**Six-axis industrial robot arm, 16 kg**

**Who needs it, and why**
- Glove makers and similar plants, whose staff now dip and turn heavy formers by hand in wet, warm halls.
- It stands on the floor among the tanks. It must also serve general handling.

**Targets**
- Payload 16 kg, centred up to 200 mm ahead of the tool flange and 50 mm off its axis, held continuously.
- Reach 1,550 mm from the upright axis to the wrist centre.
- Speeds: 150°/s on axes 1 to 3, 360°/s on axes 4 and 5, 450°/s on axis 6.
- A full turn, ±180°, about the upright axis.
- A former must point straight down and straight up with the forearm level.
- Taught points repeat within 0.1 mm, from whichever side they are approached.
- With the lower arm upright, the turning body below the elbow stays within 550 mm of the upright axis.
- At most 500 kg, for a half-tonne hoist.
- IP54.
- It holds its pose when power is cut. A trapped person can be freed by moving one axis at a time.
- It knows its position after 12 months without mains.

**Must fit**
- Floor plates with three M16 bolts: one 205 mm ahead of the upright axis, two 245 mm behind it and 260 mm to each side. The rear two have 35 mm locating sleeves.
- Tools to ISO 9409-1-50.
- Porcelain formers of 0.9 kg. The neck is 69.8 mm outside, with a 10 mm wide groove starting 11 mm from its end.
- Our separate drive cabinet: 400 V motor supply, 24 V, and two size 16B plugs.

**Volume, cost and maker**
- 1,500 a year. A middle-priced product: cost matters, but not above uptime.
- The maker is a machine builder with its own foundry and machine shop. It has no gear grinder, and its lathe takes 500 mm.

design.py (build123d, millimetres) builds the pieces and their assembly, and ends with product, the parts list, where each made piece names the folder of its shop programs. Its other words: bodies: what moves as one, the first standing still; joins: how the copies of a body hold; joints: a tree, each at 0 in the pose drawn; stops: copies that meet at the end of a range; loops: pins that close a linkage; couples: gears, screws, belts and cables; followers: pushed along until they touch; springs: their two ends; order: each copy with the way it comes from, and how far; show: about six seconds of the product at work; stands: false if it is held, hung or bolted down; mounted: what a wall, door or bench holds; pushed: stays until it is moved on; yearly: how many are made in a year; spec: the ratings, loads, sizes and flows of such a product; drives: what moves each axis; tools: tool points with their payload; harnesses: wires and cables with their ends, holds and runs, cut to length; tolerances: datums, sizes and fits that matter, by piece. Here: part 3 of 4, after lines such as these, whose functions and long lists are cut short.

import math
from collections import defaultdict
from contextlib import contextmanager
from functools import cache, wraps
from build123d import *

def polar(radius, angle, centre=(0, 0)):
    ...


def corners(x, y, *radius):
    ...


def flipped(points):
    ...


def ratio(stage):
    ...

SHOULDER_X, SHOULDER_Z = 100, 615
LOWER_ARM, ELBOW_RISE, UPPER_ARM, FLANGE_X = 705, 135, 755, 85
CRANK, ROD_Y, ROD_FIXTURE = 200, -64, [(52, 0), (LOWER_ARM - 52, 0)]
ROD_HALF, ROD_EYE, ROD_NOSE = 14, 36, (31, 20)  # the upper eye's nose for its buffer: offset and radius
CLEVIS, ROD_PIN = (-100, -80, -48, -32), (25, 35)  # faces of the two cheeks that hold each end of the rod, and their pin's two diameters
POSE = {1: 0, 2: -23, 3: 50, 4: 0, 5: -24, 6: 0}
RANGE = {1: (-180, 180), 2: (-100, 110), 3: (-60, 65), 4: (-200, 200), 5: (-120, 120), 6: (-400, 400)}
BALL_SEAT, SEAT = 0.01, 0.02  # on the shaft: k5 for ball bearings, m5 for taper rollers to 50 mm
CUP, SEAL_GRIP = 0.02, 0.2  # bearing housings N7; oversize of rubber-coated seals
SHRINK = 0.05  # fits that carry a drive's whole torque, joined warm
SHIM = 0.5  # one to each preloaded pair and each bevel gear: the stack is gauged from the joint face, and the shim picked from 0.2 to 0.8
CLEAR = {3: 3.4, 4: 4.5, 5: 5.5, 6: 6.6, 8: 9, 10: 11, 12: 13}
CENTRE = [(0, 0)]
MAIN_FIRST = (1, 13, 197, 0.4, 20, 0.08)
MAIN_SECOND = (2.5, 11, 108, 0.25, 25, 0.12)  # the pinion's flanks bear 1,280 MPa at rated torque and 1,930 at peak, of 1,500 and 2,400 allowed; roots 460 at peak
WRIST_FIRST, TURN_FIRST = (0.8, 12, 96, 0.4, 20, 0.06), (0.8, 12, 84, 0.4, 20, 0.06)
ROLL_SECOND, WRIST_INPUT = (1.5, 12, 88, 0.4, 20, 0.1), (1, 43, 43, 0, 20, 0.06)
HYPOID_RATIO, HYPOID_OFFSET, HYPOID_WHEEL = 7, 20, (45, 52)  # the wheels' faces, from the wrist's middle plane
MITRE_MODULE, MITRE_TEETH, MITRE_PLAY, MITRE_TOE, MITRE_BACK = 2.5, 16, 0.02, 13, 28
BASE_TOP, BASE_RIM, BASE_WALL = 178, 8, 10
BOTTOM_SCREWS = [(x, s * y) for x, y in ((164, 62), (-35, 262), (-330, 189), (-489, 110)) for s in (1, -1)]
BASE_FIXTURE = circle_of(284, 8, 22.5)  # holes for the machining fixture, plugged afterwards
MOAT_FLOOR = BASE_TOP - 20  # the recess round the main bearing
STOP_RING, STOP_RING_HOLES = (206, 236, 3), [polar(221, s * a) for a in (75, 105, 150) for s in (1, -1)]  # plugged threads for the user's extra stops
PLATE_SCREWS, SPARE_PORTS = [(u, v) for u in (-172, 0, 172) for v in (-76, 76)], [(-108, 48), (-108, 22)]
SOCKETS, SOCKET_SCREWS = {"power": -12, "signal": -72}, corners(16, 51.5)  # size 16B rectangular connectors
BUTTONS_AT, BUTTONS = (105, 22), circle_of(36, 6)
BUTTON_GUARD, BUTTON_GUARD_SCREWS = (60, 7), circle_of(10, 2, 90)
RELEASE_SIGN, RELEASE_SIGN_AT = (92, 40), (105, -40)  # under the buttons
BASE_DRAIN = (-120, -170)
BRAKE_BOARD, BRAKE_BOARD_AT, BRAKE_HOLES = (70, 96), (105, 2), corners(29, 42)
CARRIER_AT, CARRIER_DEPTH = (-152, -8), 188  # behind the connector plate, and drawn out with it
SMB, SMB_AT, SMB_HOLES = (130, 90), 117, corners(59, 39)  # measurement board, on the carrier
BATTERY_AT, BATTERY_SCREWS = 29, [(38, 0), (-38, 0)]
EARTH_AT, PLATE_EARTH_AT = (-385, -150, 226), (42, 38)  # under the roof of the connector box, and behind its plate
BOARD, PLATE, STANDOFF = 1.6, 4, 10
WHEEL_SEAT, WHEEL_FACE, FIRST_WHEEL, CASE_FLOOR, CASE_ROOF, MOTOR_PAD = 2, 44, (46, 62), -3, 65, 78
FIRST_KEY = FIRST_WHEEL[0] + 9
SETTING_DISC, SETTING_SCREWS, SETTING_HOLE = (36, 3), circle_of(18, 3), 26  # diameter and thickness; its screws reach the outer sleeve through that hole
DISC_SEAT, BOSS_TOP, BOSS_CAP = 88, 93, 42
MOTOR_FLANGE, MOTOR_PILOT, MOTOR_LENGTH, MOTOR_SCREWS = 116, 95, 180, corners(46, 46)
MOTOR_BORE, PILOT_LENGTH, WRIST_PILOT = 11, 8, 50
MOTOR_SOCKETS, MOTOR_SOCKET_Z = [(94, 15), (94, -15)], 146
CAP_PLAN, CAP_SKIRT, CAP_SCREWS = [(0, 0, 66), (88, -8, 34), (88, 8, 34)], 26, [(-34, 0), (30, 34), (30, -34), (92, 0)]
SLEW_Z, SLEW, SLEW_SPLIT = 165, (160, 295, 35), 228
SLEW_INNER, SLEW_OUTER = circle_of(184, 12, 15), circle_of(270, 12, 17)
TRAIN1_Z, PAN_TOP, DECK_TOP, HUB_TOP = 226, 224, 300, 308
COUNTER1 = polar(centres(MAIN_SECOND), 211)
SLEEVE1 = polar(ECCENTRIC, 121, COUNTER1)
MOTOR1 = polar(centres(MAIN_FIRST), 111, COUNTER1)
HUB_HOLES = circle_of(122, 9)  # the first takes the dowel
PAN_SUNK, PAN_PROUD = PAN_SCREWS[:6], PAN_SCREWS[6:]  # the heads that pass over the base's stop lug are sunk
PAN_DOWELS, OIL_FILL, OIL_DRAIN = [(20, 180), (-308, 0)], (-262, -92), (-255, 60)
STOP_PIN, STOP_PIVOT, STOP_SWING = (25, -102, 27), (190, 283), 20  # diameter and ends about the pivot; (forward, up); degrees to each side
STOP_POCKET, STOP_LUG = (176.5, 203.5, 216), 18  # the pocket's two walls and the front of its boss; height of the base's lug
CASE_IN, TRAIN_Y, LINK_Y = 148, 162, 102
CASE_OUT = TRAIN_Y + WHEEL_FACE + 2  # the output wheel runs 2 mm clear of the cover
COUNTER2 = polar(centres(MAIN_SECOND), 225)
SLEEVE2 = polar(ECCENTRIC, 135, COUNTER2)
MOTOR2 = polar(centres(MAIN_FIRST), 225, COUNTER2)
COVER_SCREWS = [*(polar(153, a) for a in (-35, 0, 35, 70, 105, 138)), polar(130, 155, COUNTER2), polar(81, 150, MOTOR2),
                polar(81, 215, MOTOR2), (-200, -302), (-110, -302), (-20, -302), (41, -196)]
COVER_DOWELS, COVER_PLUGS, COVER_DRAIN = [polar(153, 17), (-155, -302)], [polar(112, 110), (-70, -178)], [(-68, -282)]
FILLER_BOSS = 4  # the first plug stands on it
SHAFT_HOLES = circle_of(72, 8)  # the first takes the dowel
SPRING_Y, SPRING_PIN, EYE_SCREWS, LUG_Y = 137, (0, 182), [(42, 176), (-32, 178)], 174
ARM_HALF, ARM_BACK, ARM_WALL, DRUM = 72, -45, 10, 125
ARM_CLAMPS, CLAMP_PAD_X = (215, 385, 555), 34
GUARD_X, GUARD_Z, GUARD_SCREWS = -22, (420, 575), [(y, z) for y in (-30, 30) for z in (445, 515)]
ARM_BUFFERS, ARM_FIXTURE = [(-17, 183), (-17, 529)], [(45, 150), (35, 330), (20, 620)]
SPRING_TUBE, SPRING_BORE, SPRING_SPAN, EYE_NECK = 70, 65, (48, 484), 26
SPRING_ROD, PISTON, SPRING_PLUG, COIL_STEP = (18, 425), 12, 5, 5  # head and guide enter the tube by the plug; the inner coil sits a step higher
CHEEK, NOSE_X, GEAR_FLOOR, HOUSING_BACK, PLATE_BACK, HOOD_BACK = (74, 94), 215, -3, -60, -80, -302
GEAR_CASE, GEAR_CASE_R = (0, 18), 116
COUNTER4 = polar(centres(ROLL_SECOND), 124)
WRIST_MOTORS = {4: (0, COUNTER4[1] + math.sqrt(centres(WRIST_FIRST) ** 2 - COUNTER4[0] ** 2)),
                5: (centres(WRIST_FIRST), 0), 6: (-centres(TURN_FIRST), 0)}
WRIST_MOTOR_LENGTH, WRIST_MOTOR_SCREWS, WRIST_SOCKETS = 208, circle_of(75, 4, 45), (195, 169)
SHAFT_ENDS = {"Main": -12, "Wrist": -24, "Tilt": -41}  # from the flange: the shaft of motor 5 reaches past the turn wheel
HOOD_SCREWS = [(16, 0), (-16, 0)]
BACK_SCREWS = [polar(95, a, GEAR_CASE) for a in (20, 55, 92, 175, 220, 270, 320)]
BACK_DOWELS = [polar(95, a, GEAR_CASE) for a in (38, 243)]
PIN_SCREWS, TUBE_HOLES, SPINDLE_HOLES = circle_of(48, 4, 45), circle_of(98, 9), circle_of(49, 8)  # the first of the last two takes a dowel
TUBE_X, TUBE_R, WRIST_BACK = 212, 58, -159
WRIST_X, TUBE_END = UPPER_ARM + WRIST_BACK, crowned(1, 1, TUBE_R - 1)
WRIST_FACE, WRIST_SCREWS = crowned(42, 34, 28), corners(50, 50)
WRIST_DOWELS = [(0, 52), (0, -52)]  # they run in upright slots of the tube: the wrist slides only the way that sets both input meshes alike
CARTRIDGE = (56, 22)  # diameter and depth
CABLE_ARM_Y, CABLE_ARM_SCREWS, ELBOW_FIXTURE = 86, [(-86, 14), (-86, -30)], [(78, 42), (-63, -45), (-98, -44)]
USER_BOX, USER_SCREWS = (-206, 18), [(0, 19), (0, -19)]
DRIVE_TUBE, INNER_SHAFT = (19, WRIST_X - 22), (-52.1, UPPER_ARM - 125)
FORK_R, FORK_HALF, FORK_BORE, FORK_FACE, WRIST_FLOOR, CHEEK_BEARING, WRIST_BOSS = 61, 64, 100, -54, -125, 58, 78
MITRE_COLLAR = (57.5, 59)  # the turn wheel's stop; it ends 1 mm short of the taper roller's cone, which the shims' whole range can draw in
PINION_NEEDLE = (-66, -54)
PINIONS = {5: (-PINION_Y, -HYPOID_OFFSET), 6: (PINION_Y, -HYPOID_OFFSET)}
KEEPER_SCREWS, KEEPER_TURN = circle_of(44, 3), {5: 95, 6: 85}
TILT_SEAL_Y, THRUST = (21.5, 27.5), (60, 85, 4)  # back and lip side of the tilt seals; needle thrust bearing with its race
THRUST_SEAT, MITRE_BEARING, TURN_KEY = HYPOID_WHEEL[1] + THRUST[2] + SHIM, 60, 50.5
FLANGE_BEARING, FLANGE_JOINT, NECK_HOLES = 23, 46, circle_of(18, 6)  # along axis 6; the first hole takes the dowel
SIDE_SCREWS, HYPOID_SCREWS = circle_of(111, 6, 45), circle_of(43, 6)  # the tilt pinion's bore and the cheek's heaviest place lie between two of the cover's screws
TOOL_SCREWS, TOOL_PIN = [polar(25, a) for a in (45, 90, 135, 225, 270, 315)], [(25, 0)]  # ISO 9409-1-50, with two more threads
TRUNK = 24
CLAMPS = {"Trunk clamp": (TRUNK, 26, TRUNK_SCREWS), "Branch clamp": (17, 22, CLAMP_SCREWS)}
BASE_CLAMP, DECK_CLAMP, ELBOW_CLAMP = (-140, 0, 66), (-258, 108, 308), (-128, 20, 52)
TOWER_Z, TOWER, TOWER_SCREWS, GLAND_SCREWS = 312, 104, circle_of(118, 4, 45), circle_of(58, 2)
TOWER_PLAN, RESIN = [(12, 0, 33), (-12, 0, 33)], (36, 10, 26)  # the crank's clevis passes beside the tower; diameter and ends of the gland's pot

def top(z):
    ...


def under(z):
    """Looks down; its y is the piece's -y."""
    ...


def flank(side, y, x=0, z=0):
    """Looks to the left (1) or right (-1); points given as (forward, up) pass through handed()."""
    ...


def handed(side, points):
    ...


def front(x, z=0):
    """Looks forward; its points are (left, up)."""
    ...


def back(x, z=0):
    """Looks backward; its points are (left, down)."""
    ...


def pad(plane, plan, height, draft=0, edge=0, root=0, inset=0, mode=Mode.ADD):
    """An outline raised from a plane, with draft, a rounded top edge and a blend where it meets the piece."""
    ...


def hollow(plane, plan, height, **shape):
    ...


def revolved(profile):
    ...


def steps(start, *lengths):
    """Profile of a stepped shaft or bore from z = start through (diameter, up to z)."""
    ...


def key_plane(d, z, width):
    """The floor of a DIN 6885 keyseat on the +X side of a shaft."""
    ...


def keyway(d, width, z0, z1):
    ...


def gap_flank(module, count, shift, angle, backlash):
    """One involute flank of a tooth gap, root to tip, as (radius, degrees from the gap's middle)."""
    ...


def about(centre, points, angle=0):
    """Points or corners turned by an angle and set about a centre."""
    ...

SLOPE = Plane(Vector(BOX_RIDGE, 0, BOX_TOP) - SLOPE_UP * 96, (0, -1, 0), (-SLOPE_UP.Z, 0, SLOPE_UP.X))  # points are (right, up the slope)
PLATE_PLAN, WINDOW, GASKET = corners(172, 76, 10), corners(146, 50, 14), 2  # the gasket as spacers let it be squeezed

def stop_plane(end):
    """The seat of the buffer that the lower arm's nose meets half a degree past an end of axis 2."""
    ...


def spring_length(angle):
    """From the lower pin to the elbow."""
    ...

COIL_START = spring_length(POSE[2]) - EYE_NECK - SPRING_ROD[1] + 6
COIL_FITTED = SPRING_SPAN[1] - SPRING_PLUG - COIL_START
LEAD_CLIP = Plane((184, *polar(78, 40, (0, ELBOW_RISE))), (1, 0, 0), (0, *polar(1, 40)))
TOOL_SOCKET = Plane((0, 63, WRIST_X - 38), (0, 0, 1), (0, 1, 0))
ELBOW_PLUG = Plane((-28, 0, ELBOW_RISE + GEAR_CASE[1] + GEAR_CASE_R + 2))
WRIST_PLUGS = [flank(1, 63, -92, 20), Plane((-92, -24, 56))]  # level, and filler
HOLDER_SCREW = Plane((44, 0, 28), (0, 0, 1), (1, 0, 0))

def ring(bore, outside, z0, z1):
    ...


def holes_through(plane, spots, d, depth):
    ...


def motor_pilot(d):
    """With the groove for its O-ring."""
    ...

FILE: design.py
@cache
def make_blanking_plug():
    return revolved([(0, -8), (8 + 2 * SEAL_GRIP, -8, 1), (8 + 2 * SEAL_GRIP, 0), (12, 0), (12, 2, 0.5), (0, 2)])


@cache
def make_drain_valve():  # its umbrella lifts under a few drops of water, and shuts against spray from below
    return revolved([(5, -1.5), (8 + 2 * SEAL_GRIP, -1.5), (8 + 2 * SEAL_GRIP, 0), (14, 0), (14, 3, 1), (0, 3), (0, 2), (5, 2)])


@cache
def make_buffer(d, height, stud):
    return revolved([(0, -12), (stud, -12), (stud, 0), (d, 0), (d, height, 2), (0, height)])


@cache
def make_main_motor():
    with BuildPart() as motor:
        pad(top(0), corners(46, 46, MOTOR_FLANGE / 2 - 46), 12)
        motor_pilot(MOTOR_PILOT)
        pad(top(12), [polar(50, a + b) + (8,) for a in (0, 90, 180, 270) for b in (-24, 24)], MOTOR_LENGTH - 36)
        pad(top(MOTOR_LENGTH - 24), [(0, 0, 56)], 24, edge=3)
        pad(top(MOTOR_LENGTH - 24), about((70, 0), corners(22, 11, 18)), 24, edge=3)
        for x, y in MOTOR_SOCKETS:
            pad(top(MOTOR_SOCKET_Z), [(x, y, 10)], 12)
        holes_through(top(12), MOTOR_SCREWS, CLEAR[8], 12)
        holes_through(top(MOTOR_LENGTH), CAP_SCREWS, 5, 12)
        add(revolved([(0, -PILOT_LENGTH), *steps(-PILOT_LENGTH, (25.1, 19.9), (61, 120.1), (20.1, 165)), (0, 165)]), mode=Mode.SUBTRACT)
    return motor.part


@cache
def make_main_rotor():
    return revolved([(0, 16), (MOTOR_BORE, 16), (MOTOR_BORE, -12), *steps(-12, (25, 20), (60, 120), (20, 164)), (0, 164)])


@cache
def make_wrist_motor():
    with BuildPart() as motor:
        pad(top(0), corners(26, 26, 6), 8)
        motor_pilot(WRIST_PILOT)
        pad(top(8), [polar(29, a + b) + (4,) for a in (0, 90, 180, 270) for b in (-22, 22)], 148)
        pad(top(156), [polar(31, a + b) + (4,) for a in (0, 90, 180, 270) for b in (-21, 21)], WRIST_MOTOR_LENGTH - 156, edge=3)
        for z in WRIST_SOCKETS:
            pad(front(30, z), [(0, 0, 9)], 10)
        holes_through(top(8), WRIST_MOTOR_SCREWS, CLEAR[5], 8)
        holes_through(top(WRIST_MOTOR_LENGTH), HOOD_SCREWS, 5, 10)
        add(revolved([(0, -PILOT_LENGTH), *steps(-PILOT_LENGTH, (17.1, 14.9), (33, 130.1), (12.1, 190)), (0, 190)]), mode=Mode.SUBTRACT)
    return motor.part


@cache
def make_wrist_rotor(end):
    return revolved([(0, end + 20), (8, end + 20), (8, end), *steps(end, (17, 15), (32, 130), (12, 189)), (0, 189)])


@cache
def make_rod_end():
    """Its eye lies about z, its M12 shank along x."""
    with BuildPart() as end:
        add(revolved([(0, -4), (34, -4, 1), (34, 4, 1), (0, 4)]))
        add(front(0) * revolved([(0, 13), (7, 13), (12, 18), (12, 54, 1), (0, 54)]))
        Sphere(9.53, mode=Mode.SUBTRACT)
    return end.part


@cache
def make_rod_end_ball():
    with BuildPart() as ball:
        Sphere(9.5)
        add(ring(12, 20, -5, 5), mode=Mode.INTERSECT)
    return ball.part


@cache
def make_hypoid_pinion(seat):
    """Along z at its distance ahead of the wrist centre; its gear's hub ends at seat."""
    return revolved([(0, seat - 18), *steps(seat - 18, (12, seat + 0.3), (15 + BALL_SEAT, WRIST_FLOOR + 15.9 + SHIM), (20, WRIST_FLOOR + 20), (15, -50)), (13, -46), (11.5, -27), (0, -27)])


@cache
def make_tilt_hypoid_wheel():
    with BuildPart() as wheel:
        add(revolved([(30, 45), (62, 45), (64, 44.3), (90, 44.8), (90, 52, 1), (30, 52)]))
        holes_through(top(52), HYPOID_SCREWS, CLEAR[5], 8)
    return wheel.part


@cache
def make_turn_hypoid_wheel():
    with BuildPart() as wheel:
        bore, hub = 25 + SEAT - SHRINK, MITRE_BACK + 15 + SHIM
        add(revolved([(bore, hub), (38, hub), (38, 45), (62, 45), (64, 44.3), (90, 44.8), (90, 52, 1), (36, 52), (36, MITRE_COLLAR[0]), (bore, MITRE_COLLAR[0])]))
        keyway(25, 6, hub, MITRE_COLLAR[0])
    return wheel.part


@cache
def make_mitre_gear():
    """The apex of its pitch cone is the origin; one tooth lies on +X."""
    pitch, lean = MITRE_MODULE * MITRE_TEETH / 2, math.sqrt(0.5)
    right = [polar(r, -a) for r, a in gap_flank(MITRE_MODULE, MITRE_TEETH / lean, 0, 22.5, MITRE_PLAY / 2)]
    gap = [Vector(pitch + (u - pitch / lean) * lean, v, pitch - (u - pitch / lean) * lean) for u, v in right + flipped(right)]
    cutter = Solid.make_loft([Wire.make_polygon([p * share for p in gap]) for share in (0.55, 1.15)], ruled=True)
    with BuildPart() as wheel:
        add(revolved([(17, MITRE_TOE), (30, MITRE_TOE), (42.4, 18.1), (42.4, 19), (35, 23), (29, 23), (29, MITRE_BACK - 0.5), (22, MITRE_BACK - 0.5), (22, MITRE_BACK), (17, MITRE_BACK)]))
        with PolarLocations(0, MITRE_TEETH, 180 / MITRE_TEETH):
            add(cutter, mode=Mode.SUBTRACT)
    return wheel.part


@cache
def make_trunk_gland():
    with BuildPart() as gland:
        pad(top(0), [(*GLAND_SCREWS[0], 8), (0, 0, 26), (*GLAND_SCREWS[1], 8), (0, 0, 26)], 6)
        pad(top(6), [(0, 0, 22)], RESIN[2] - 6, draft=3, edge=1)
        holes_through(top(RESIN[2]), CENTRE, RESIN[0], RESIN[2] - RESIN[1])
        holes_through(top(RESIN[1]), CENTRE, TRUNK, RESIN[1])
        holes_through(top(6), GLAND_SCREWS, CLEAR[5], 6)
    return gland.part


@cache
def make_clamp(name):
    """The bundle runs along x."""
    bore, height, holes = CLAMPS[name]
    with BuildPart() as clamp:
        pad(top(0), [(*spot, 8) for spot in holes], 8)
        pad(front(-8), [(0, height, bore / 2 + 2.5), (-bore / 2, 4, 2), (bore / 2, 4, 2)], 16)
        hollow(front(-8), [(0, height, bore / 2)], 16)
        holes_through(top(8), holes, CLEAR[5], 8)
    return clamp.part


@cache
def make_lead_mount(bore):
    """A block on an M5 stud: with a bore it clips a lead, without one it is a socket."""
    with BuildPart() as mount:
        pad(top(0), corners(4, 4, 3), 17, edge=2)
        pad(under(0), [(0, 0, 2.5)], 7)
        if bore:
            hollow(front(-7), [(0, 10, bore / 2)], 14)
    return mount.part


@cache
def make_socket():
    with BuildPart() as socket:
        pad(top(0), corners(17, 53, 5), 4)
        pad(top(4), corners(17, 42, 4), 24)
        pad(under(0), corners(14, 39, 3), 12)
        holes_through(top(4), SOCKET_SCREWS, CLEAR[4], 4)
    return socket.part


@cache
def make_plug_hood():
    with BuildPart() as hood:
        pad(top(28), corners(17, 42, 5), 62, draft=2, edge=8)
        add(Plane((0, -42, 60), (1, 0, 0), (0, -1, 0)) * revolved([(0, 0), *steps(0, (22, 12), (24, 28)), (18, 34), (0, 34)]))
        for y in (-26, 26):
            pad(front(-26, 36), [(y, 0, 4)], 52)
    return hood.part


@cache
def make_battery():
    with BuildPart() as pack:
        pad(top(0), [(38, 0, 8), (-38, 0, 8)], 3)
        pad(top(0), corners(26, 14, 4), 20, edge=3)
        holes_through(top(3), BATTERY_SCREWS, CLEAR[3], 3)
    return pack.part


@cache
def make_release_sign():
    """Shows which buttons are 2 and 3, and says to hang or prop the arm before they are pressed."""
    wide, high = RELEASE_SIGN
    with BuildPart() as sign:
        pad(top(0), corners(wide / 2 - 3, high / 2 - 3, 3), 0.5)
    return sign.part


@cache
def make_user_box():
    with BuildPart() as box:
        pad(top(0), corners(16, 21, 4), 24, edge=2)
        for y in (-16, 0, 16):
            pad(back(-20, 12), [(y, 0, 6)], 12)
        holes_through(top(10), USER_SCREWS, 4, 10)
    return box.part

@cache
def make_glove_former():
    with BuildPart() as former:
        add(revolved([(62, 12), *steps(12, (69.8, 23), (64, 33), (69.8, 90)), (0, 90), (0, 20), (62, 20)]))  # the set screw enters its groove
        for z, wide, thick in ((89, 34, 34), (150, 33, 31), (210, 31, 26), (240, 34, 22), (275, 46, 19), (312, 45, 13)):
            with BuildSketch(top(z)):
                Ellipse(wide + 0.5, thick)
        loft()
        for x, z, lean, length in ((-32, 298, -14, 66), (-12, 300, -5, 84), (11, 300, 3, 90), (32, 298, 12, 80), (28, 258, 40, 70)):
            pad(Plane(Pos(x, 0, z) * Rot(0, lean, 0)), [(0, 0, 10)], length, draft=1, edge=7)
    return former.part


# ---------------------------------------------------------------- where the links stand
BASE = Rot(0, 0, 180)
FRAME = BASE * Rot(0, 0, POSE[1])
SHOULDER = FRAME * Pos(SHOULDER_X, 0, SHOULDER_Z)
ARM = SHOULDER * Rot(0, POSE[2], 0)
LEVER = ARM * Rot(0, POSE[3], 0)
ELBOW = ARM * Pos(0, 0, LOWER_ARM) * Rot(0, POSE[3], 0)
AXIS4 = ELBOW * front(0, ELBOW_RISE).location
TUBE = AXIS4 * Rot(0, 0, POSE[4])
WRIST = ELBOW * Pos(UPPER_ARM, 0, ELBOW_RISE) * Rot(POSE[4], 0, 0)
TILT = WRIST * Rot(0, POSE[5], 0)
FLANGE = TILT * front(0).location * Rot(0, 0, POSE[6])
PANEL = BASE * SLOPE.location
TRAINS = {1: FRAME * Pos(0, 0, TRAIN1_Z), 2: SHOULDER * flank(1, TRAIN_Y).location, 3: SHOULDER * flank(-1, -TRAIN_Y).location}
STATIONS = {1: (COUNTER1, MOTOR1, 180), 2: (*flipped([MOTOR2, COUNTER2]), 135), 3: (COUNTER2, MOTOR2, 225)}
MOTORS = {k: TRAINS[k] * Pos(*motor, MOTOR_PAD) * Rot(0, 0, heading) for k, (_, motor, heading) in STATIONS.items()}
MOTORS |= {k: ELBOW * back(PLATE_BACK, ELBOW_RISE).location * Pos(y, -z) * Rot(0, 0, 180 if k == 4 else 90) for k, (y, z) in WRIST_MOTORS.items()}
SLEEVES = {1: SLEEVE1, 2: flipped([SLEEVE2])[0], 3: SLEEVE2}
GLAND = FRAME * Pos(0, 0, TOWER_Z + TOWER)
OVER = Rot(180, 0, 0)
HOLDS = {"base": ("Trunk clamp", "base", BASE * Pos(*BASE_CLAMP) * OVER),
         "deck": ("Branch clamp", "frame", FRAME * Pos(*DECK_CLAMP) * Rot(0, 0, 45)),
         **{f"arm {k + 1}": ("Branch clamp", "lower arm", ARM * Pos(CLAMP_PAD_X, 0, z) * Rot(0, -90, 0)) for k, z in enumerate(ARM_CLAMPS)},
         "elbow": ("Branch clamp", "upper arm", ELBOW * Pos(*ELBOW_CLAMP) * OVER)}

# ---------------------------------------------------------------- putting it together
PLACES, BODIES, JOINS, JOINTS, COUPLES, LOOPS, SPRINGS = defaultdict(list), defaultdict(list, base=[]), [], [], [], [], []
BENCHES, DRIVEN_BY, CLAMPED_BY = [[]], {}, {}


def point(place, *local):
    return [round(v, 4) for v in (place * Pos(*(local or (0, 0, 0)))).position]


def way(place, *local):
    return [round(v, 6) for v in (place * Pos(*(local or (0, 0, 1)))).position - place.position]


def lift(place, z, over=False):
    return place * Pos(0, 0, z) * OVER if over else place * Pos(0, 0, z)


def spread(place, spots):
    return [place * Pos(*spot) for spot in spots]


def coming(place, *moves):
    """The way in, as moves from the seat outward: a length along the place's z, or (x, y, z)."""
    path = [way(place, *(move if isinstance(move, tuple) else (0, 0, move))) for move in moves]
    return {"path": path} if path[1:] else {"from": list(Vector(path[0]).normalized()), "travel": Vector(path[0]).length}


def copy_of(name, body, place):
    PLACES[name].append(place)
    BODIES[body].append(copy := f"{name}-{len(PLACES[name])}")
    return copy


def put(name, body, places, *moves, press=None, **how):
    places = places if isinstance(places, list) else [places]
    copies = [copy_of(name, body, place) for place in places]
    BENCHES[-1].append({"put": copies, **(coming(places[0], *moves) if moves else {}), **how})
    JOINS.extend([copy, press, "press"] for copy in copies if press)
    return copies[0]


def screws(size, length, body, place, spots=CENTRE, sunk=12):
    """Class 12.9, set with a thread locker, which also seals the few threads that open into a gear case."""
    return put(f"Screw M{size}x{length}", body, spread(place, spots), length + sunk)


def pair(first, second, place, *moves):
    """The two parts of one bought unit, each as (name, body, what it is pressed on or into)."""
    copies = [copy_of(name, body, place) for name, body, _ in (first, second)]
    BENCHES[-1].append({"put": copies, **(coming(place, *moves) if moves else {})})
    JOINS.extend([copy, seat, "press"] for copy, (_, _, seat) in zip(copies, (first, second)) if seat)
    return copies


def bearing(number, place, shaft, housing, *moves):
    pair((f"Bearing {number} inner", *shaft), (f"Bearing {number} outer", *housing), place, *moves)


@contextmanager
def aside(name, place, *moves):
    """A group that is built on a bench and then brought in as one."""
    BENCHES.append([])
    yield
    built = BENCHES.pop()
    BENCHES[-1] += [{"group": name, "steps": built}, {"put": ["@" + name], **coming(place, *moves)}]


def shim(bore, outside, body, place, *moves):
    put(f"Shim {bore}x{outside}", body, place, *moves)


def hinge(name, on, moves, place, **more):
    JOINTS.append({"name": name, "type": "hinge", "on": on, "moves": moves, "at": point(place), "axis": way(place), **more})


def geared(follows, drive, factor, follower, driver, **more):
    COUPLES.append({"follows": follows, "drive": drive, "ratio": factor, "between": [follower, driver], **more})


def in_mesh(turn, at, to, stage):
    """The turn of a pinion at 'to' whose teeth fall into those of its wheel at 'at'."""
    line = math.degrees(math.atan2(to[1] - at[1], to[0] - at[0]))
    return line + 180 + 180 / stage[1] - (turn - line) * ratio(stage)


def sleeve_place(axis, z, over=False):
    (x, y), seat = STATIONS[axis][0], SLEEVES[axis]
    return lift(TRAINS[axis] * Pos(*seat) * Rot(0, 0, math.degrees(math.atan2(y - seat[1], x - seat[0]))), z, over)


def fit_adjuster(axis):
    put("Setting disc", "frame", sleeve_place(axis, DISC_SEAT), 20)
    put("Flat screw M3x10", "frame", spread(sleeve_place(axis, DISC_SEAT + SETTING_DISC[1]), SETTING_SCREWS), 20)
    put("Boss cap", "frame", sleeve_place(axis, BOSS_TOP - 4), 20, press={1: "Frame-1", 2: "Left gear cover-1", 3: "Right gear cover-1"}[axis])


def fit_countershaft(axis, wheel, wheel_turn, drive, sense):
    """Takes both its bearings on the bench. The inner one can't pass the output wheel's teeth, so the shaft is laid into mesh
    from the side, and both go into the case together."""
    body, counter = f"countershaft {axis}", STATIONS[axis][0]
    turn = in_mesh(wheel_turn, (0, 0), counter, MAIN_SECOND)
    place = TRAINS[axis] * Pos(*counter) * Rot(0, 0, turn)
    with aside(body, TRAINS[axis], (*counter, 0)):
        shaft = put("Countershaft", body, place)
        with aside(f"inner sleeve {axis}", place, -30):
            sleeve = put("Eccentric sleeve", "frame", sleeve_place(axis, CASE_FLOOR - 15))
            bearing("32004", lift(place, CASE_FLOOR - 15), (body, shaft), ("frame", sleeve), 30)
        put("Key 6x14", body, place * key_plane(22, FIRST_KEY, 6).location, 20)
        first = put("First wheel", body, place, 50, press=shaft)
        shim(20, 28, body, lift(place, CASE_ROOF - SHIM), 30)
        with aside(f"sleeve {axis}", place, 30):
            sleeve = put("Eccentric sleeve", "frame", sleeve_place(axis, CASE_ROOF + 15, True), -30)
            bearing("32004", lift(place, CASE_ROOF + 15, True), (body, shaft), ("frame", sleeve), 30)
    hinge(body, "frame", body, lift(place, 25))
    geared(body, drive, sense * ratio(MAIN_SECOND), shaft, wheel)
    return first, turn


def fit_motor(axis, kind, pinion, seal, on, drive, factor, wheel, pinion_place):
    body = f"rotor {axis}"
    with aside(f"motor {axis}", MOTORS[axis], 80):
        DRIVEN_BY[axis] = pair((kind + " motor", on, None), (kind + " rotor", body, None), MOTORS[axis])
        put(seal, on, lift(MOTORS[axis], -PILOT_LENGTH / 2), -30, press=DRIVEN_BY[axis][0])  # stretched into its groove
        driver = put(pinion, body, lift(pinion_place, SHAFT_ENDS[kind]), -40, press=DRIVEN_BY[axis][1])
    hinge(body, on, body, lift(MOTORS[axis], 60))
    geared(body, drive, factor, driver, wheel)


def fit_main_motor(axis, wheel, turn):
    counter, motor, _ = STATIONS[axis]
    place = TRAINS[axis] * Pos(*motor, MOTOR_PAD) * Rot(0, 0, in_mesh(turn, counter, motor, MAIN_FIRST))
    fit_motor(axis, "Main", "Main pinion", "Main motor seal", "frame", f"countershaft {axis}", -ratio(MAIN_FIRST), wheel, place)
    screws(8, 25, "frame", lift(MOTORS[axis], 12), MOTOR_SCREWS)  # with thread sealant where their holes open into the oil room
    put("Motor cap", "frame", lift(MOTORS[axis], MOTOR_LENGTH), 50)
    screws(5, 12, "frame", lift(MOTORS[axis], MOTOR_LENGTH + 4), CAP_SCREWS)


def fit_clamp(hold, length=16):
    name, body, place = HOLDS[hold]
    CLAMPED_BY[hold] = put(name, body, place, 50)
    screws(5, length, body, lift(place, 8), CLAMPS[name][2])


def build_axis_1():
    slew = lift(FRAME, SLEW_Z)
    pan = put("Gear pan", "frame", FRAME)
    pair(("Main bearing inner", "base", None), ("Main bearing outer", "frame", None), slew, -50)
    screws(10, 35, "frame", lift(slew, 11, True), flipped(SLEW_OUTER))
    put("Oil plug", "frame", FRAME * Pos(*OIL_DRAIN, SLEW_Z + SLEW[2]) * OVER, 20)
    put("Sump seal", "frame", lift(TRAINS[1], CASE_FLOOR - 15), 40, press=pan)
    with aside("gears 1", FRAME, 160):
        hub = put("Hub", "base", BASE, press="Main bearing inner-1")
        wheel = put("Base wheel", "base", lift(BASE, TRAIN1_Z), 90, press=hub)
        screws(12, 35, "base", lift(BASE, TRAIN1_Z + 18), HUB_HOLES[1:])
        put("Dowel 10x22", "base", spread(lift(BASE, TRAIN1_Z - 9), HUB_HOLES[:1]), 90, press=hub)
        train = fit_countershaft(1, wheel, -POSE[1], "axis 1", 1)
    put("Setting bar", "frame", sleeve_place(1, 0), 115)
    with aside("frame", FRAME, 100):
        frame = put("Frame", "frame", FRAME)
        put("Hub seal", "frame", lift(TRAINS[1], CASE_ROOF + 13, True), 90, press=frame)
        put("Dowel 8x18", "frame", spread(lift(FRAME, PAN_TOP - 9), PAN_DOWELS), -30, press=frame)
    screws(8, 40, "frame", lift(slew, SLEW[2], True), PAN_PROUD)
    screws(8, 30, "frame", lift(slew, SLEW[2] + 8, True), PAN_SUNK, 24)
    with aside("base", BASE, -120):
        base = put("Base", "base", BASE)
        put("Blanking plug", "base", spread(lift(BASE, MOAT_FLOOR), BASE_FIXTURE), 40, press=base)
        put("Screw plug", "base", spread(lift(BASE, BASE_TOP + STOP_RING[2]), STOP_RING_HOLES), 20)
    screws(10, 70, "base", lift(BASE, SLEW_Z - 20, True), SLEW_INNER)
    fit_adjuster(1)
    put("Oil plug", "frame", FRAME * Pos(*OIL_FILL, DECK_TOP), 20)
    put("Hub grommet", "base", lift(BASE, HUB_TOP), 40, press=hub)
    put("Hub grommet", "base", lift(BASE, SLEW_Z - 8, True), 180, press=hub)
    put("Cable tower", "frame", lift(FRAME, TOWER_Z), 60)
    screws(5, 16, "frame", lift(FRAME, TOWER_Z + 7), TOWER_SCREWS)
    put("Trunk gland", "frame", GLAND, 30)
    screws(5, 12, "frame", lift(GLAND, 6), GLAND_SCREWS)
    pivot = FRAME * Pos(STOP_PIVOT[0], 0, STOP_PIVOT[1])
    put("Stop pin", "stop pin", pivot, 130)
    put("Dowel 10x50", "frame", FRAME * front(STOP_POCKET[2] - 50, STOP_PIVOT[1]).location, 60, press=frame)
    hinge("stop pin", "frame", "stop pin", pivot * Rot(0, 90, 0), range=[-STOP_SWING, STOP_SWING])
    fit_clamp("deck")
    for end in RANGE[2]:
        put("Buffer", "frame", FRAME * stop_plane(end).location, 25)
    fit_main_motor(1, *train)
    hinge("axis 1", "base", "frame", lift(slew, SLEW[2] / 2))


def build_shoulder():
    with aside("lower arm", SHOULDER, (250, 0, -110), 490):  # in from the front: its nose passes under the frame's boss
        arm = put("Lower arm", "lower arm", ARM)
        for side in (1, -1):
            seat = ARM * flank(side, side * (ARM_HALF - 18), 0, LOWER_ARM).location
            shim(50, 55, "lower arm", lift(seat, -SHIM), 40)
            bearing("32006", seat, ("upper arm", f"Elbow pin-{1 + (side < 0)}"), ("lower arm", arm), 40)
            put("Grease shield", "upper arm", lift(seat, 17), 20)
        bearing("NA4910", ARM * flank(-1, 22 - ARM_HALF).location, ("crank", "Crank-1"), ("lower arm", arm), 40)
        crank = put("Crank", "crank", LEVER, (0, -50, 0))
        for x, z in ARM_BUFFERS:
            put("Rod buffer", "lower arm", ARM * back(x).location * Pos(-58, -z), 50)
        for k in range(len(ARM_CLAMPS)):
            fit_clamp(f"arm {k + 1}")
    for axis, side, body, link, turn, drive, cover in ((2, 1, "lower arm", arm, POSE[2], "axis 2", "Left gear cover"),
                                                       (3, -1, "crank", crank, -POSE[2] - POSE[3], "crank", "Right gear cover")):
        train = TRAINS[axis]
        place = train * Rot(0, 0, turn)
        put("Shoulder seal", "frame", lift(train, CASE_FLOOR - 42), 100, press="Frame-1")
        with aside(f"output shaft {axis}", place, 120):
            shaft = put("Output shaft", body, place)
            bearing("32920", lift(place, -31), (body, shaft), ("frame", "Frame-1"), -70)
            put("Dowel 10x22", body, spread(lift(place, -9), SHAFT_HOLES[:1]), 90, press=shaft)
            put("Dowel 10x22", body, spread(lift(place, LINK_Y - TRAIN_Y - 11), SHAFT_HOLES[:1]), -30, press=shaft)
        with aside(f"gears {axis}", place, 110):
            wheel = put("Shoulder wheel", body, place, press=shaft)
            gears = fit_countershaft(axis, wheel, turn, drive, -side)
        put("Setting bar", "frame", sleeve_place(axis, 0), 115)
        screws(12, 100, body, lift(place, 18), SHAFT_HOLES[1:])
        shim(45, 55, body, lift(place, CASE_ROOF - SHIM), 40)
        bearing("32009", lift(place, CASE_ROOF + 20, True), (body, shaft), ("frame", cover + "-1"), -40)
        put("Dowel 8x18", "frame", spread(lift(train, CASE_OUT - TRAIN_Y - 9), handed(side, COVER_DOWELS)), 30, press="Frame-1")
        put(cover, "frame", train, 60)
        screws(8, 25, "frame", lift(train, CASE_OUT - TRAIN_Y + 13), handed(side, COVER_SCREWS))
        fit_adjuster(axis)
        for z, spots in ((CASE_ROOF + 8 + FILLER_BOSS, COVER_PLUGS[:1]), (CASE_ROOF + 8, COVER_PLUGS[1:]), (CASE_OUT - TRAIN_Y + 13, COVER_DRAIN)):
            put("Oil plug", "frame", spread(lift(train, z), handed(side, spots)), 20)
        fit_main_motor(axis, *gears)
    hinge("axis 2", "frame", "lower arm", lift(TRAINS[2], 0))
    hinge("crank", "frame", "crank", lift(TRAINS[3], 0, True))


def build_upper_arm():
    upper = "upper arm"
    housing = put("Elbow housing", upper, ELBOW)
    bearing("32914", lift(TUBE, 158), ("tube", "Spindle-1"), (upper, housing), 80)
    put("Spindle seal", upper, lift(AXIS4, 190, True), -50, press=housing)
    with aside("tube", TUBE, 240):
        spindle = put("Spindle", "tube", TUBE)
        put("Dowel 6x14", "tube", spread(lift(TUBE, TUBE_X - 7), TUBE_HOLES[:1]), 20, press=spindle)
        tube = put("Arm tube", "tube", TUBE, 30)
        screws(6, 25, "tube", lift(TUBE, TUBE_X - 12, True), TUBE_HOLES[1:])
    shim(80, 85, upper, lift(AXIS4, 14), -90)
    bearing("32912", lift(TUBE, 14, True), ("tube", spindle), (upper, housing), 90)
    with aside("outer shaft", TUBE, 680):
        pipe = put("Drive tube", "outer shaft", TUBE)
        sleeve = put("Drive sleeve", "outer shaft", TUBE, -40, press=pipe)
        put("Shaft needle bearing", "outer shaft", lift(TUBE, -41), -20, press=sleeve)
        with aside("drive gear", TUBE, 40):
            cartridge = put("Bearing cartridge", "tube", TUBE, press=tube)
            bearing("6005", lift(TUBE, WRIST_X - 12), ("outer shaft", "Drive gear-1"), ("tube", cartridge), 30)
            drive_gear = put("Drive gear", "outer shaft", TUBE, 60, press=pipe)
            put("Shaft needle bearing", "outer shaft", lift(TUBE, WRIST_X + 0.9), 20, press=drive_gear)
            put("Drive gear seal", "tube", lift(TUBE, WRIST_X - CARTRIDGE[1]), -40, press=cartridge)
    put("Sleeve seal", "tube", lift(TUBE, 16, True), 90, press=spindle)
    bearing("6805", lift(TUBE, 3), ("outer shaft", sleeve), ("tube", spindle), -90)
    put("Key 4x20", "outer shaft", TUBE * key_plane(25, -20, 4).location, 6, (-70, 0, 0))
    turn = in_mesh(POSE[4], (0, 0), COUNTER4, ROLL_SECOND)
    counter, shaft = AXIS4 * Pos(*COUNTER4) * Rot(0, 0, turn), ("countershaft 4", "Tube countershaft-1")
    put("Shaft needle bearing", upper, lift(counter, GEAR_FLOOR + 1), -80, press=housing)
    put("Thrust washer", upper, lift(counter, GEAR_FLOOR), -80)
    put("Dowel 6x14", "tube", spread(lift(TUBE, GEAR_FLOOR - 7), SPINDLE_HOLES[:1]), -80, press=spindle)
    tube_wheel = put("Tube wheel", "tube", TUBE, -80, press=spindle)
    screws(5, 30, "tube", lift(TUBE, -20, True), SPINDLE_HOLES[1:])
    tilt_wheel = put("Tilt wheel", "wheel 5", TUBE, -80)  # goes on warm, 0.03 tight, as does the turn wheel
    JOINS.append([put("Circlip 25", "outer shaft", lift(TUBE, -38.35), -40), sleeve, "snap"])
    with aside("inner shaft", TUBE, 700):
        inner = put("Inner shaft", "inner shaft", TUBE)
        put("Input gear", "inner shaft", lift(TUBE, INNER_SHAFT[1] - 18), 30, press=inner)  # a flat ram presses it flush with the shaft's end
        put("Thrust washer", "inner shaft", lift(TUBE, INNER_SHAFT[1] - 19), -680)
    put("Thrust washer", "inner shaft", lift(TUBE, INNER_SHAFT[0] + 10), -40)
    put("Key 4x8", "inner shaft", TUBE * key_plane(12, -46.5, 4).location, 6, (-40, 0, 0))
    turn_wheel = put("Turn wheel", "wheel 6", TUBE, -40)
    put("Washer M4", "inner shaft", lift(TUBE, INNER_SHAFT[0], True), 20)
    screws(4, 10, "inner shaft", lift(TUBE, INNER_SHAFT[0] - 1, True))
    put("Dowel 6x14", upper, spread(lift(AXIS4, HOUSING_BACK - 7), BACK_DOWELS), -20, press=housing)
    with aside("motor plate", AXIS4, -90):  # it brings the countershaft, whose journal slides into the needle cup
        plate = put("Motor plate", upper, ELBOW)
        with aside(shaft[0], counter, 30):
            put("Tube countershaft", shaft[0], counter)
            first = put("Tube first wheel", shaft[0], counter, -40, press=shaft[1])
            bearing("6001", lift(counter, HOUSING_BACK - 8), shaft, (upper, plate), -20)
    screws(6, 25, upper, lift(AXIS4, PLATE_BACK + 7, True), flipped(BACK_SCREWS))
    JOINS.append([put("Sealing band", upper, AXIS4 * Pos(*GEAR_CASE, HOUSING_BACK - 10), -40), plate, "glue"])
    put("Oil plug", upper, ELBOW * ELBOW_PLUG.location, 20)
    hinge(shaft[0], upper, shaft[0], lift(counter, -30))
    geared(shaft[0], "axis 4", -ratio(ROLL_SECOND), shaft[1], tube_wheel)
    # The rear wheels turn against the housing and their shafts against the tube, so motors 5 and 6 also turn with axis 4.
    for wheel, drive_shaft, key in (("wheel 5", "outer shaft", (12.5, 0, -20)), ("wheel 6", "inner shaft", (6, 0, -46.5))):
        hinge(wheel, upper, wheel, lift(TUBE, key[2]))
        hinge(drive_shaft, "tube", drive_shaft, lift(TUBE, WRIST_X / 2))
        LOOPS.append({"between": [drive_shaft, wheel], "at": point(TUBE, *key), "axis": way(TUBE)})
    for axis, kind, drive, stage, wheel, at, turned_by in ((5, "Tilt", "wheel 5", WRIST_FIRST, tilt_wheel, (0, 0), POSE[4]),
                                                           (6, "Wrist", "wheel 6", TURN_FIRST, turn_wheel, (0, 0), POSE[4]),
                                                           (4, "Wrist", shaft[0], WRIST_FIRST, first, COUNTER4, turn)):
        place = AXIS4 * Pos(*WRIST_MOTORS[axis], PLATE_BACK) * Rot(0, 0, in_mesh(turned_by, at, WRIST_MOTORS[axis], stage)) * OVER
        fit_motor(axis, kind, "Short pinion", "Wrist motor seal", upper, drive, ratio(stage), wheel, place)
        screws(5, 16, upper, lift(MOTORS[axis], 8), WRIST_MOTOR_SCREWS)
    put("Motor cover", upper, ELBOW, (-240, 0, 0))
    for axis in (5, 6):
        screws(5, 16, upper, lift(MOTORS[axis], WRIST_MOTOR_LENGTH + 9), HOOD_SCREWS)
    fit_clamp("elbow")
    seat = ELBOW * flank(1, CABLE_ARM_Y).location
    with aside("cable arm", seat, 60):
        put("Cable arm", upper, seat)
        put("User box", upper, USER, 30)
        screws(4, 20, upper, lift(USER, -14, True), USER_SCREWS)
    screws(6, 20, upper, lift(seat, 8), flipped(CABLE_ARM_SCREWS))
    hinge("axis 4", upper, "tube", lift(AXIS4, 90))


USER = ELBOW * flank(-1, CABLE_ARM_Y, *USER_BOX).location


def build_rod():
    ends = [(link * flank(1, 0, -CRANK).location, body, holder) for link, body, holder in ((LEVER, "crank", "Crank-1"), (ELBOW, "upper arm", "Elbow housing-1"))]
    place = lift(ends[0][0], ROD_Y) * Rot(0, 0, -90 - POSE[3]) * OVER
    with aside("rod", place, -1, (*polar(150, 60), 0)):
        rod = put("Parallel rod", "rod", place)
        for k, (pin, body, _) in enumerate(ends, 1):
            bearing("BS2-2205", lift(pin, ROD_Y - ROD_HALF), (body, f"Rod pin-{k}"), ("rod", rod), -40)
    for pin, body, holder in ends:
        put("Rod pin", body, pin, 68, press=holder)  # chilled, and drawn in by its thread
        put("End washer 32", body, lift(pin, CLEVIS[0] + 4, True), 10)
        put("Flat screw M6x16", body, lift(pin, CLEVIS[0], True), 20)
    hinge("rod", "crank", "rod", lift(ends[0][0], ROD_Y))
    LOOPS.append({"between": ["rod", "upper arm"], "at": point(ends[1][0], 0, 0, ROD_Y), "axis": way(ends[1][0])})


def build_spring_unit(side, name):
    cylinder, rod = name + " cylinder", name + " spring rod"
    pin = ELBOW * flank(side, 0).location
    lug = SHOULDER * flank(side, 0, *SPRING_PIN).location
    high, low = Vector(point(pin, 0, 0, SPRING_Y)), Vector(point(lug, 0, 0, SPRING_Y))
    down, up = Plane(high, way(pin), low - high).location, Plane(low, way(pin), high - low).location
    with aside(name + " spring unit", up, (-4, 0, 0)):
        with aside(name + " barrel", down, 10):
            tube = put("Spring tube", cylinder, down)
            JOINS.append([put("Spring head", cylinder, down, -20), tube, "weld"])  # MAG seam all round
        with aside(name + " piston", down, 450):
            put("Spring rod", rod, up)
            put("Spring piston", rod, lift(up, EYE_NECK + SPRING_ROD[1]), 20)
            screws(8, 25, rod, lift(up, EYE_NECK + SPRING_ROD[1] + PISTON - 6))
            coil = put("Balancing spring", cylinder, lift(down, COIL_START), 440)
            inner = put("Inner spring", cylinder, lift(down, COIL_START), 440)
            guide = put("Spring guide", cylinder, down, 60)
            JOINS.extend([guide, spring, "press"] for spring in (coil, inner))  # the end coils sit tight on the guide's spigots
            put("Guide bush", cylinder, lift(down, SPRING_SPAN[1] - 8), 60, press=guide)
        JOINS.append([guide, tube, "weld"])  # laser seam all round, which keeps the coil and the bush cool
        for body, holder, end in ((cylinder, "upper arm", down), (rod, "frame", up)):
            with aside(body + " eye", end, -40):
                pair(("Rod end", body, None), ("Rod end ball", holder, None), end * Rot(0, -90, 0))
                put("Lock nut", body, lift(end, EYE_NECK - 6) * Rot(0, 0, 30), 45)
    BENCHES[-1][-1] |= {"turn": {"at": list(high), "axis": way(SHOULDER, 0, 1, 0), "angle": -22}, **coming(pin, 60)}
    put("Washer M6", "upper arm", lift(pin, SPRING_Y + 5), 20)
    screws(6, 12, "upper arm", lift(pin, SPRING_Y + 6.6))
    put("Spring spacer", "frame", lug, (120, 0, 0))
    put("Spring pin", "frame", lug, -48, (150, 0, 0))
    put("Lifting eye", "frame", SHOULDER * flank(-1, side * (LUG_Y + 4) + 4).location, (0, 100, 0))
    screws(8, 25, "frame", SHOULDER * flank(side, side * (LUG_Y + 8)).location, handed(side, EYE_SCREWS))
    screws(6, 20, "frame", lift(lug, LUG_Y + 8))
    hinge(cylinder, "upper arm", cylinder, lift(pin, SPRING_Y))
    stroke = [spring_length(angle) - spring_length(POSE[2]) for angle in (0, RANGE[2][1])]
    JOINTS.append({"name": rod, "type": "slide", "on": cylinder, "moves": rod, "at": point(down, 0, 0, SPRING_SPAN[1]), "axis": way(down), "range": [stroke[0] - 1, stroke[1] + 1]})
    LOOPS.append({"between": [rod, "frame"], "at": list(low), "axis": way(pin)})
    for spring, length in ((coil, COIL_FITTED), (inner, COIL_FITTED - COIL_STEP)):
        SPRINGS.append({"copy": spring, "from": [cylinder, point(down, 0, 0, COIL_START + length)], "to": [rod, point(down, 0, 0, COIL_START)]})


def build_wrist():
    left, right = WRIST * flank(1, 0).location, WRIST * flank(-1, 0).location
    mitre, drum = TILT * flank(1, 0).location * Rot(0, 0, 180 / MITRE_TEETH + POSE[6]), TILT * flank(-1, 0).location
    along = WRIST * front(0).location
    fork = put("Wrist fork", "tube", WRIST)
    put("Dowel 6x14", "tube", spread(lift(along, WRIST_BACK - 7), WRIST_DOWELS), -20, press=fork)
    # A taper roller draws the turn wheel's back onto a wide needle thrust bearing: the two hold the mitre shaft square in the left cheek, as the drum's trunnion.
    shim(*THRUST[:2], "tube", lift(left, THRUST_SEAT - SHIM), -130)  # sets the turn hypoid wheel
    put("Needle thrust bearing", "tube", lift(left, THRUST_SEAT - SHIM, True), 130)
    with aside("mitre shaft", mitre, -160):
        shaft = ("mitre shaft", put("Mitre shaft", "mitre shaft", mitre))
        put("Key 6x12", shaft[0], mitre * key_plane(25, TURN_KEY, 6).location, 20)
        turn_wheel = put("Turn hypoid wheel", "hypoid wheel", mitre, -60)
        shim(25, 32, shaft[0], lift(mitre, MITRE_BACK + 15), -40)  # sets this mitre gear to axis 6
        bearing("32005", lift(mitre, MITRE_BACK), shaft, ("tilt", "Tilt housing-1"), -40)
        driver = put("Mitre gear", shaft[0], mitre, -30, press=shaft[1])
    bearing("32905", lift(mitre, MITRE_BEARING), shaft, ("tube", fork), 30)
    shim(17, 22, shaft[0], lift(mitre, MITRE_BEARING + 12 - SHIM), 20)  # sets the trunnion's preload
    put("End washer 32", shaft[0], lift(mitre, MITRE_BEARING + 12), 20)
    put("Flat screw M6x16", shaft[0], lift(mitre, MITRE_BEARING + 16), 30)
    put("Tilt seal", "tube", lift(left, TILT_SEAL_Y[0]), -22, (130, 0, 0), press=fork)
    with aside("tilt housing", drum, 130):
        housing = put("Tilt housing", "tilt", drum)
        with aside("flange shaft", FLANGE, 100):
            spindle = ("flange", put("Flange shaft", "flange", FLANGE))
            shim(25, 32, "flange", lift(FLANGE, FLANGE_BEARING + 12), -90)  # sets this mitre gear to axis 5
            bearing("7005", lift(FLANGE, FLANGE_BEARING), spindle, ("tilt", housing), -90)
            follower = put("Mitre gear", "flange", FLANGE * OVER, 40, press=spindle[1])
        rear = lift(FLANGE, -MITRE_BACK - SHIM - 10, True)
        shim(17, 22, "flange", lift(FLANGE, -MITRE_BACK - SHIM), -40)  # sets the pair's preload
        bearing("7003", rear * OVER, spindle, ("tilt", housing), -40)
        put("End washer 22", "flange", rear, 20)
        put("Flat screw M5x16", "flange", lift(rear, 3.5), 30)
        put("End cap 35", "tilt", lift(rear, 3.5), 20, press=housing)
        put("Flange seal", "tilt", lift(FLANGE, FLANGE_JOINT - 3, True), -30, press=housing)
    put("Tilt seal", "tube", lift(right, TILT_SEAL_Y[0]), 70, press=fork)  # its drift stops on the cover's joint face
    put("Wheel shim", "tilt", lift(drum, HYPOID_WHEEL[0] - SHIM), 40)
    tilt_wheel = put("Tilt hypoid wheel", "tilt", drum, 40)
    screws(5, 16, "tilt", lift(drum, HYPOID_WHEEL[1]), HYPOID_SCREWS)
    bearing("32005", lift(drum, CHEEK_BEARING + 15, True), ("tilt", housing), ("tube", "Wrist cover-1"), -30)
    with aside("wrist cover", right, 40):
        cover = put("Wrist cover", "tube", right)
        shim(42, 47, "tube", lift(right, CHEEK_BEARING + 15), -40)  # sets the drum's preload
    screws(4, 12, "tube", lift(right, 5 - FORK_FACE), SIDE_SCREWS)
    for side, seat in ((left, fork), (right, cover)):
        put("End cap 42", "tube", lift(side, WRIST_BOSS - 4), 20, press=seat)
    put("Dowel 5x12", "flange", spread(lift(FLANGE, FLANGE_JOINT - 6), NECK_HOLES[:1]), 30, press=spindle[1])
    put("Tool flange", "flange", FLANGE, 40)
    screws(5, 35, "flange", lift(FLANGE, FLANGE_X - 12), NECK_HOLES[1:])
    for plug in WRIST_PLUGS:
        put("Oil plug", "tube", WRIST * plug.location, 20)
    for axis, name, seat, wheel, drive, shaft_body, central in ((6, "Turn hypoid pinion", WRIST_FLOOR, turn_wheel, "hypoid wheel", "inner shaft", "Input gear-1"),
                                                                (5, "Tilt hypoid pinion", WRIST_FLOOR - 13, tilt_wheel, "axis 5", "outer shaft", "Drive gear-1")):
        body, place = f"pinion {axis}", along * Pos(*PINIONS[axis]) * Rot(0, 0, in_mesh(0, (0, 0), PINIONS[axis], WRIST_INPUT))
        put("Pinion needle bearing", "tube", lift(place, PINION_NEEDLE[0]), -120, press=fork)
        with aside(body, place, -150):
            pinion = put(name, body, place)
            shim(15, 21, body, lift(place, WRIST_FLOOR + 15.9), -60)  # sets its mounting distance
            bearing("3202", lift(place, WRIST_FLOOR), (body, pinion), ("tube", fork), -60)
        keeper = lift(along * Pos(*PINIONS[axis]) * Rot(0, 0, KEEPER_TURN[axis]), WRIST_FLOOR, True)
        put("Clamp ring", "tube", keeper, 50)
        screws(4, 12, "tube", lift(keeper, 3), KEEPER_SCREWS)
        if seat < WRIST_FLOOR:
            put("Pinion spacer", body, lift(place, seat), -50)
        input_gear = put("Input gear", body, lift(place, seat - 18), -50, press=pinion)
        hinge(body, "tube", body, lift(place, WRIST_FLOOR + 8))
        geared(body, drive, HYPOID_RATIO, pinion, wheel, unit=True)
        geared(shaft_body, body, -1, central, input_gear)
    hinge("axis 5", "tube", "tilt", left)
    hinge("axis 6", "tilt", "flange", FLANGE)
    hinge("mitre shaft", "tilt", "mitre shaft", lift(mitre, 45))
    geared("mitre shaft", "axis 6", 1, driver, follower)
    hinge("hypoid wheel", "tube", "hypoid wheel", lift(mitre, TURN_KEY))
    LOOPS.append({"between": ["mitre shaft", "hypoid wheel"], "at": point(mitre, 12.5, 0, TURN_KEY), "axis": way(mitre)})


CARRIER, EARTH = PANEL * Pos(*CARRIER_AT) * OVER, BASE * Pos(*EARTH_AT) * OVER
PLATE_EARTH, TOOTHED = PANEL * Pos(*PLATE_EARTH_AT) * OVER, 0.6  # each earth ring lies on a toothed washer, on bare metal
SMB_PLACE, BATTERY = CARRIER * front(STANDOFF, SMB_AT).location * Rot(0, 0, 90), CARRIER * front(STANDOFF, BATTERY_AT).location
BRAKE_PLACE = PANEL * Pos(*BRAKE_BOARD_AT, PLATE - STANDOFF - BOARD)

def build_electrics():
    fit_clamp("base")
    put("Toothed washer", "base", EARTH, 30)
    put("Earth screw", "base", lift(EARTH, TOOTHED + 0.8), 30)  # on its ring terminal
    with aside("connector plate", PANEL, CARRIER_DEPTH + 20):
        plate = put("Connector plate", "base", PANEL)
        JOINS.append([carrier := put("Board carrier", "base", CARRIER, 30), plate, "weld"])
        put("Standoff", "base", spread(lift(BRAKE_PLACE, STANDOFF + BOARD, True), BRAKE_HOLES), -20, press=plate)
        for name, place, holes, thickness in (("Measurement board", SMB_PLACE, SMB_HOLES, BOARD), ("Battery", BATTERY, BATTERY_SCREWS, 3)):
            put("Standoff", "base", spread(lift(place, -STANDOFF), holes), -20, press=carrier)
            put(name, "base", place, 30)
            screws(3, 8, "base", lift(place, thickness), holes)
        for u in SOCKETS.values():
            pair(("Socket", "base", None), ("Plug hood", "base", None), PANEL * Pos(u, 0, PLATE), 30)
            screws(4, 8, "base", PANEL * Pos(u, 0, PLATE + 4), SOCKET_SCREWS)
        put("Toothed washer", "base", PLATE_EARTH, 30)
        put("Plate earth screw", "base", lift(PLATE_EARTH, TOOTHED + 0.8), 30)
        put("Blanking plug", "base", spread(lift(PANEL, PLATE), SPARE_PORTS), 20, press=plate)
        put("Brake board", "base", BRAKE_PLACE, -30)
        screws(3, 8, "base", BRAKE_PLACE * OVER, BRAKE_HOLES)
        JOINS.append([put("Plate gasket", "base", lift(PANEL, -GASKET - 1), -CARRIER_DEPTH - 20), plate, "glue"])
        put("Gasket spacer", "base", spread(lift(PANEL, -GASKET), PLATE_SCREWS), -20)
        buttons = PANEL * Pos(*BUTTONS_AT, PLATE)
        put("Button membrane", "base", buttons, 20)
        put("Button guard", "base", buttons, 20)
        put("Flat screw M3x10", "base", spread(lift(buttons, BUTTON_GUARD[1]), BUTTON_GUARD_SCREWS), 20)
        JOINS.append([put("Release sign", "base", PANEL * Pos(*RELEASE_SIGN_AT, PLATE), 20), plate, "glue"])  # self-adhesive
    screws(6, 16, "base", lift(PANEL, PLATE), PLATE_SCREWS)
    put("Cable guard", "lower arm", ARM * Pos(GUARD_X, 0, GUARD_Z[0]) * Rot(0, -90, 0), 40)
    screws(5, 10, "lower arm", ARM * back(GUARD_X - 2).location, flipped(GUARD_SCREWS), 45)
    JOINS.append([put("Gland resin", "frame", lift(GLAND, RESIN[1]), in_place="poured"), "Trunk gland-1", "glue"])
    with aside("bottom cover", BASE, -30):
        cover = put("Bottom cover", "base", lift(BASE, BASE_RIM, True))
        JOINS.append([put("Glide sheet", "base", lift(BASE, BASE_RIM), 10), cover, "glue"])  # self-adhesive
    put("Drain valve", "base", BASE * Pos(*BASE_DRAIN, BASE_RIM - 1.5) * OVER, 5, press=cover)
    screws(5, 10, "base", lift(BASE, BASE_RIM - 1.5, True), BOTTOM_SCREWS)


def build_tool():
    put("Lead clip", "upper arm", ELBOW * LEAD_CLIP.location, 20)
    put("Tool socket", "tube", TUBE * TOOL_SOCKET.location, 20)
    with aside("holder", TOOL, 30):
        holder = put("Former holder", "flange", TOOL)
        put("Dowel 6x14", "flange", spread(lift(TOOL, -7), TOOL_PIN), -20, press=holder)
    screws(6, 20, "flange", lift(TOOL, 12), TOOL_SCREWS)
    put("Glove former", "flange", TOOL * Rot(0, 0, 90), 100)
    put("Set screw", "flange", TOOL * HOLDER_SCREW.location, 20)


TOOL = lift(FLANGE, FLANGE_X)
build_axis_1()
build_shoulder()
with aside("upper arm", ARM, 200):
    build_upper_arm()
for side in (1, -1):
    put("Elbow pin", "upper arm", ELBOW * flank(side, 0).location, 60)
    screws(6, 20, "upper arm", ELBOW * flank(side, side * (CHEEK[1] + 6)).location, PIN_SCREWS)
for side in (1, -1):  # the caps come last: while the pins go in, a jack in the channel backs both cones
    put("End cap 50", "lower arm", ARM * flank(side, side * (ARM_HALF - 20), 0, LOWER_ARM).location * OVER, 20, (-200, 0, 0), press="Lower arm-1")
hinge("axis 3", "lower arm", "upper arm", ELBOW * flank(1, 0).location)
build_rod()
build_spring_unit(1, "left")
build_spring_unit(-1, "right")
with aside("wrist", TUBE, 70):
    build_wrist()
for x, y in WRIST_SCREWS:
    put("Screw M8x30", "tube", lift(TUBE, WRIST_X - 18, True) * Pos(x, y), 35, (x, y, 0))
build_electrics()
build_tool()
for joint in JOINTS:
    if joint["name"].startswith("axis"):
        axis = int(joint["name"][-1])
        joint["range"] = [end - POSE[axis] for end in RANGE[axis]]
        joint["after"] = {f"axis {other}": 0 for other in range(1, axis)}  # their drives hold them meanwhile
JOINTS.sort(key=lambda joint: joint["name"] if joint["name"].startswith("axis") else "follower")

# ---------------------------------------------------------------- wiring
# The drives, the contactors and the two-channel stop chain stand in the cabinet. It feeds, through the two sockets on the base:
#   power socket    three phases, 400 V, for each motor: 5 A for axes 1 to 3 (14 A peak), 1.5 A for 4 to 6 (4.5 A peak), each with its earth;
#                   24 V, 2.3 A, and the release line for the brake board, which fuses both and has one output for each brake;
#                   the earth, by the insert's two leading contacts, to a screw in the base and one in the connector plate;
#                   with the cabinet dead, the release pack's plug feeds contacts 25 and 26 instead, and leaves the release line open
#   signal socket   24 V, 0.1 A, and RS-485 for the measurement board, which reads all resolvers 8,000 times a second; the six thermistors in series;
#                   eight user lines, which end in the box at the elbow
#   battery         7.2 V, 0.2 mA, for the measurement board's turn counters: 18 months without mains
# Every screen is earthed at both ends: at the measurement board through its carrier, at the signal socket by its earth contacts, and at
# the motors and the user's box through their housings. The three phases and the earth of each motor are twisted together.
# A stop opens the contactors and the release line, and the brakes fall in.
BRAKE_FEED, BRAKE_OHMS = ["24V_BRAKE", "0V", "RELEASE"], {1: 48, 2: 48, 3: 48, 4: 96, 5: 96, 6: 96}
SMB_LINK = ["+24V", "GND", "LINK_A", "LINK_B", "PTC0", "PTC6"]
CORES = ["white", "brown", "green", "yellow", "grey", "pink", "blue", "red"]


def resolver_nets(axis):
    return ["EXC_A", "EXC_B", f"SIN{axis}", "REF", f"COS{axis}", "REF", f"PTC{axis - 1}", f"PTC{axis}"]


def socket_end(number, contacts):
    place = PANEL * Pos(list(SOCKETS.values())[number - 1], 0, PLATE - 12)
    pins = {str(k + 1): point(place, 6 * (k % 4) - 9, 6 * (k // 4 - (contacts - 1) // 4 / 2), 0) for k in range(contacts)}
    pins |= {"PE1": point(place, 0, 32, 0), "PE2": point(place, 0, -32, 0)}
    return {"on": f"Socket-{number}", "by": "spring", "at": point(place), "out": way(place, 0, 0, -1), "pins": pins, "amps": 16}  # the contacts are crimped


def motor_end(axis, k):
    """Each motor has a power socket (0) and a resolver socket (1)."""
    at, out = ((*MOTOR_SOCKETS[k], MOTOR_SOCKET_Z), (0, 0, -1)) if axis < 4 else ((40, 0, WRIST_SOCKETS[k]), (1, 0, 0))
    return {"on": DRIVEN_BY[axis][0], "by": ("M17 6", "M12 12")[k], "at": point(MOTORS[axis], *at), "out": way(MOTORS[axis], *out), "keyed": f"coded for axis {axis}"}


def screen(first, second):
    """The drain wire of a cable's screen, between these pins. In an M12 plug the braid is also clamped all round in the metal shell."""
    return [["SHIELD", str(first), str(second), "black"]]


def led(place, *spots):
    return [point(place, *spot) for spot in spots]


def sleeved(colour, *via):
    return {"via": list(via), "cover": colour + " sleeve"}


ARM_HARNESS = {
    "name": "Arm", "after": "@connector plate",
    "ends": {"power": socket_end(1, 28), "signal": socket_end(2, 14),
             "earth": {"on": "Earth screw-1", "by": "ring M5", "at": point(EARTH, 0, 0, TOOTHED), "out": way(BASE, 0, 1, 0), "row": way(EARTH)},
             "plate earth": {"on": "Plate earth screw-1", "by": "ring M5", "at": point(PLATE_EARTH, 0, 0, TOOTHED), "out": way(PANEL, 0, -1, 0), "row": way(PLATE_EARTH)},
             "brake feed": {"board": "Brake board-1", "ref": "J1"}, "brakes": {"board": "Brake board-1", "ref": "J2"},
             "resolvers 1": {"board": "Measurement board-1", "ref": "J1", "keyed": "black housing"},
             "resolvers 4": {"board": "Measurement board-1", "ref": "J2", "keyed": "white housing"},
             "link": {"board": "Measurement board-1", "ref": "J3"},
             "user": {"on": "User box-1", "by": "M12 12", "at": point(USER, -32, -16, 12), "out": way(USER, -1, 0, 0), "keyed": "user lines"},
             **{f"{kind} {axis}": motor_end(axis, k) for axis in POSE for k, kind in enumerate(("motor", "resolver"))}},
    "holds": {"frame": {"by": "Trunk gland-1", "at": point(GLAND, 0, 0, RESIN[1] / 2), "along": way(GLAND)},
              **{hold: {"by": CLAMPED_BY[hold], "at": point(place, 0, 0, CLAMPS[name][1]), "along": way(place, 1, 0, 0)} for hold, (name, _, place) in HOLDS.items()}},
    "runs": [
        # loops in the base let the connector plate be drawn out with its boards
        sleeved("black", "power", 510, *led(BASE, (-375, 0, 135), (-335, -90, 120), (-275, -145, 100), (-222, -95, 66)), "base"),
        ["signal", 510, *led(BASE, (-385, 55, 160), (-340, 10, 153), (-270, -60, 148), (-200, -70, 128), (-225, -10, 88)), "base"],
        sleeved("black", "brakes", 470, *led(BASE, (-385, -110, 95), (-355, -165, 55), (-295, -160, 34), (-285, -75, 28), (-235, -12, 30)), "base"),
        ["resolvers 1", 390, *led(BASE, (-392, 50, 92), (-360, -25, 68), (-295, -55, 55), (-235, -15, 50)), "base"],
        ["resolvers 4", 400, *led(BASE, (-365, 58, 118), (-315, 60, 100), (-278, 115, 85), (-222, 100, 65), (-208, 28, 55)), "base"],
        ["power", 220, *led(PANEL, (55, -15, -85)), "brake feed"],
        ["power", 300, *led(BASE, (-385, 25, 175), (-378, 10, 225)), "earth"],
        ["power", 130, "plate earth"],
        ["signal", 100, "link"],
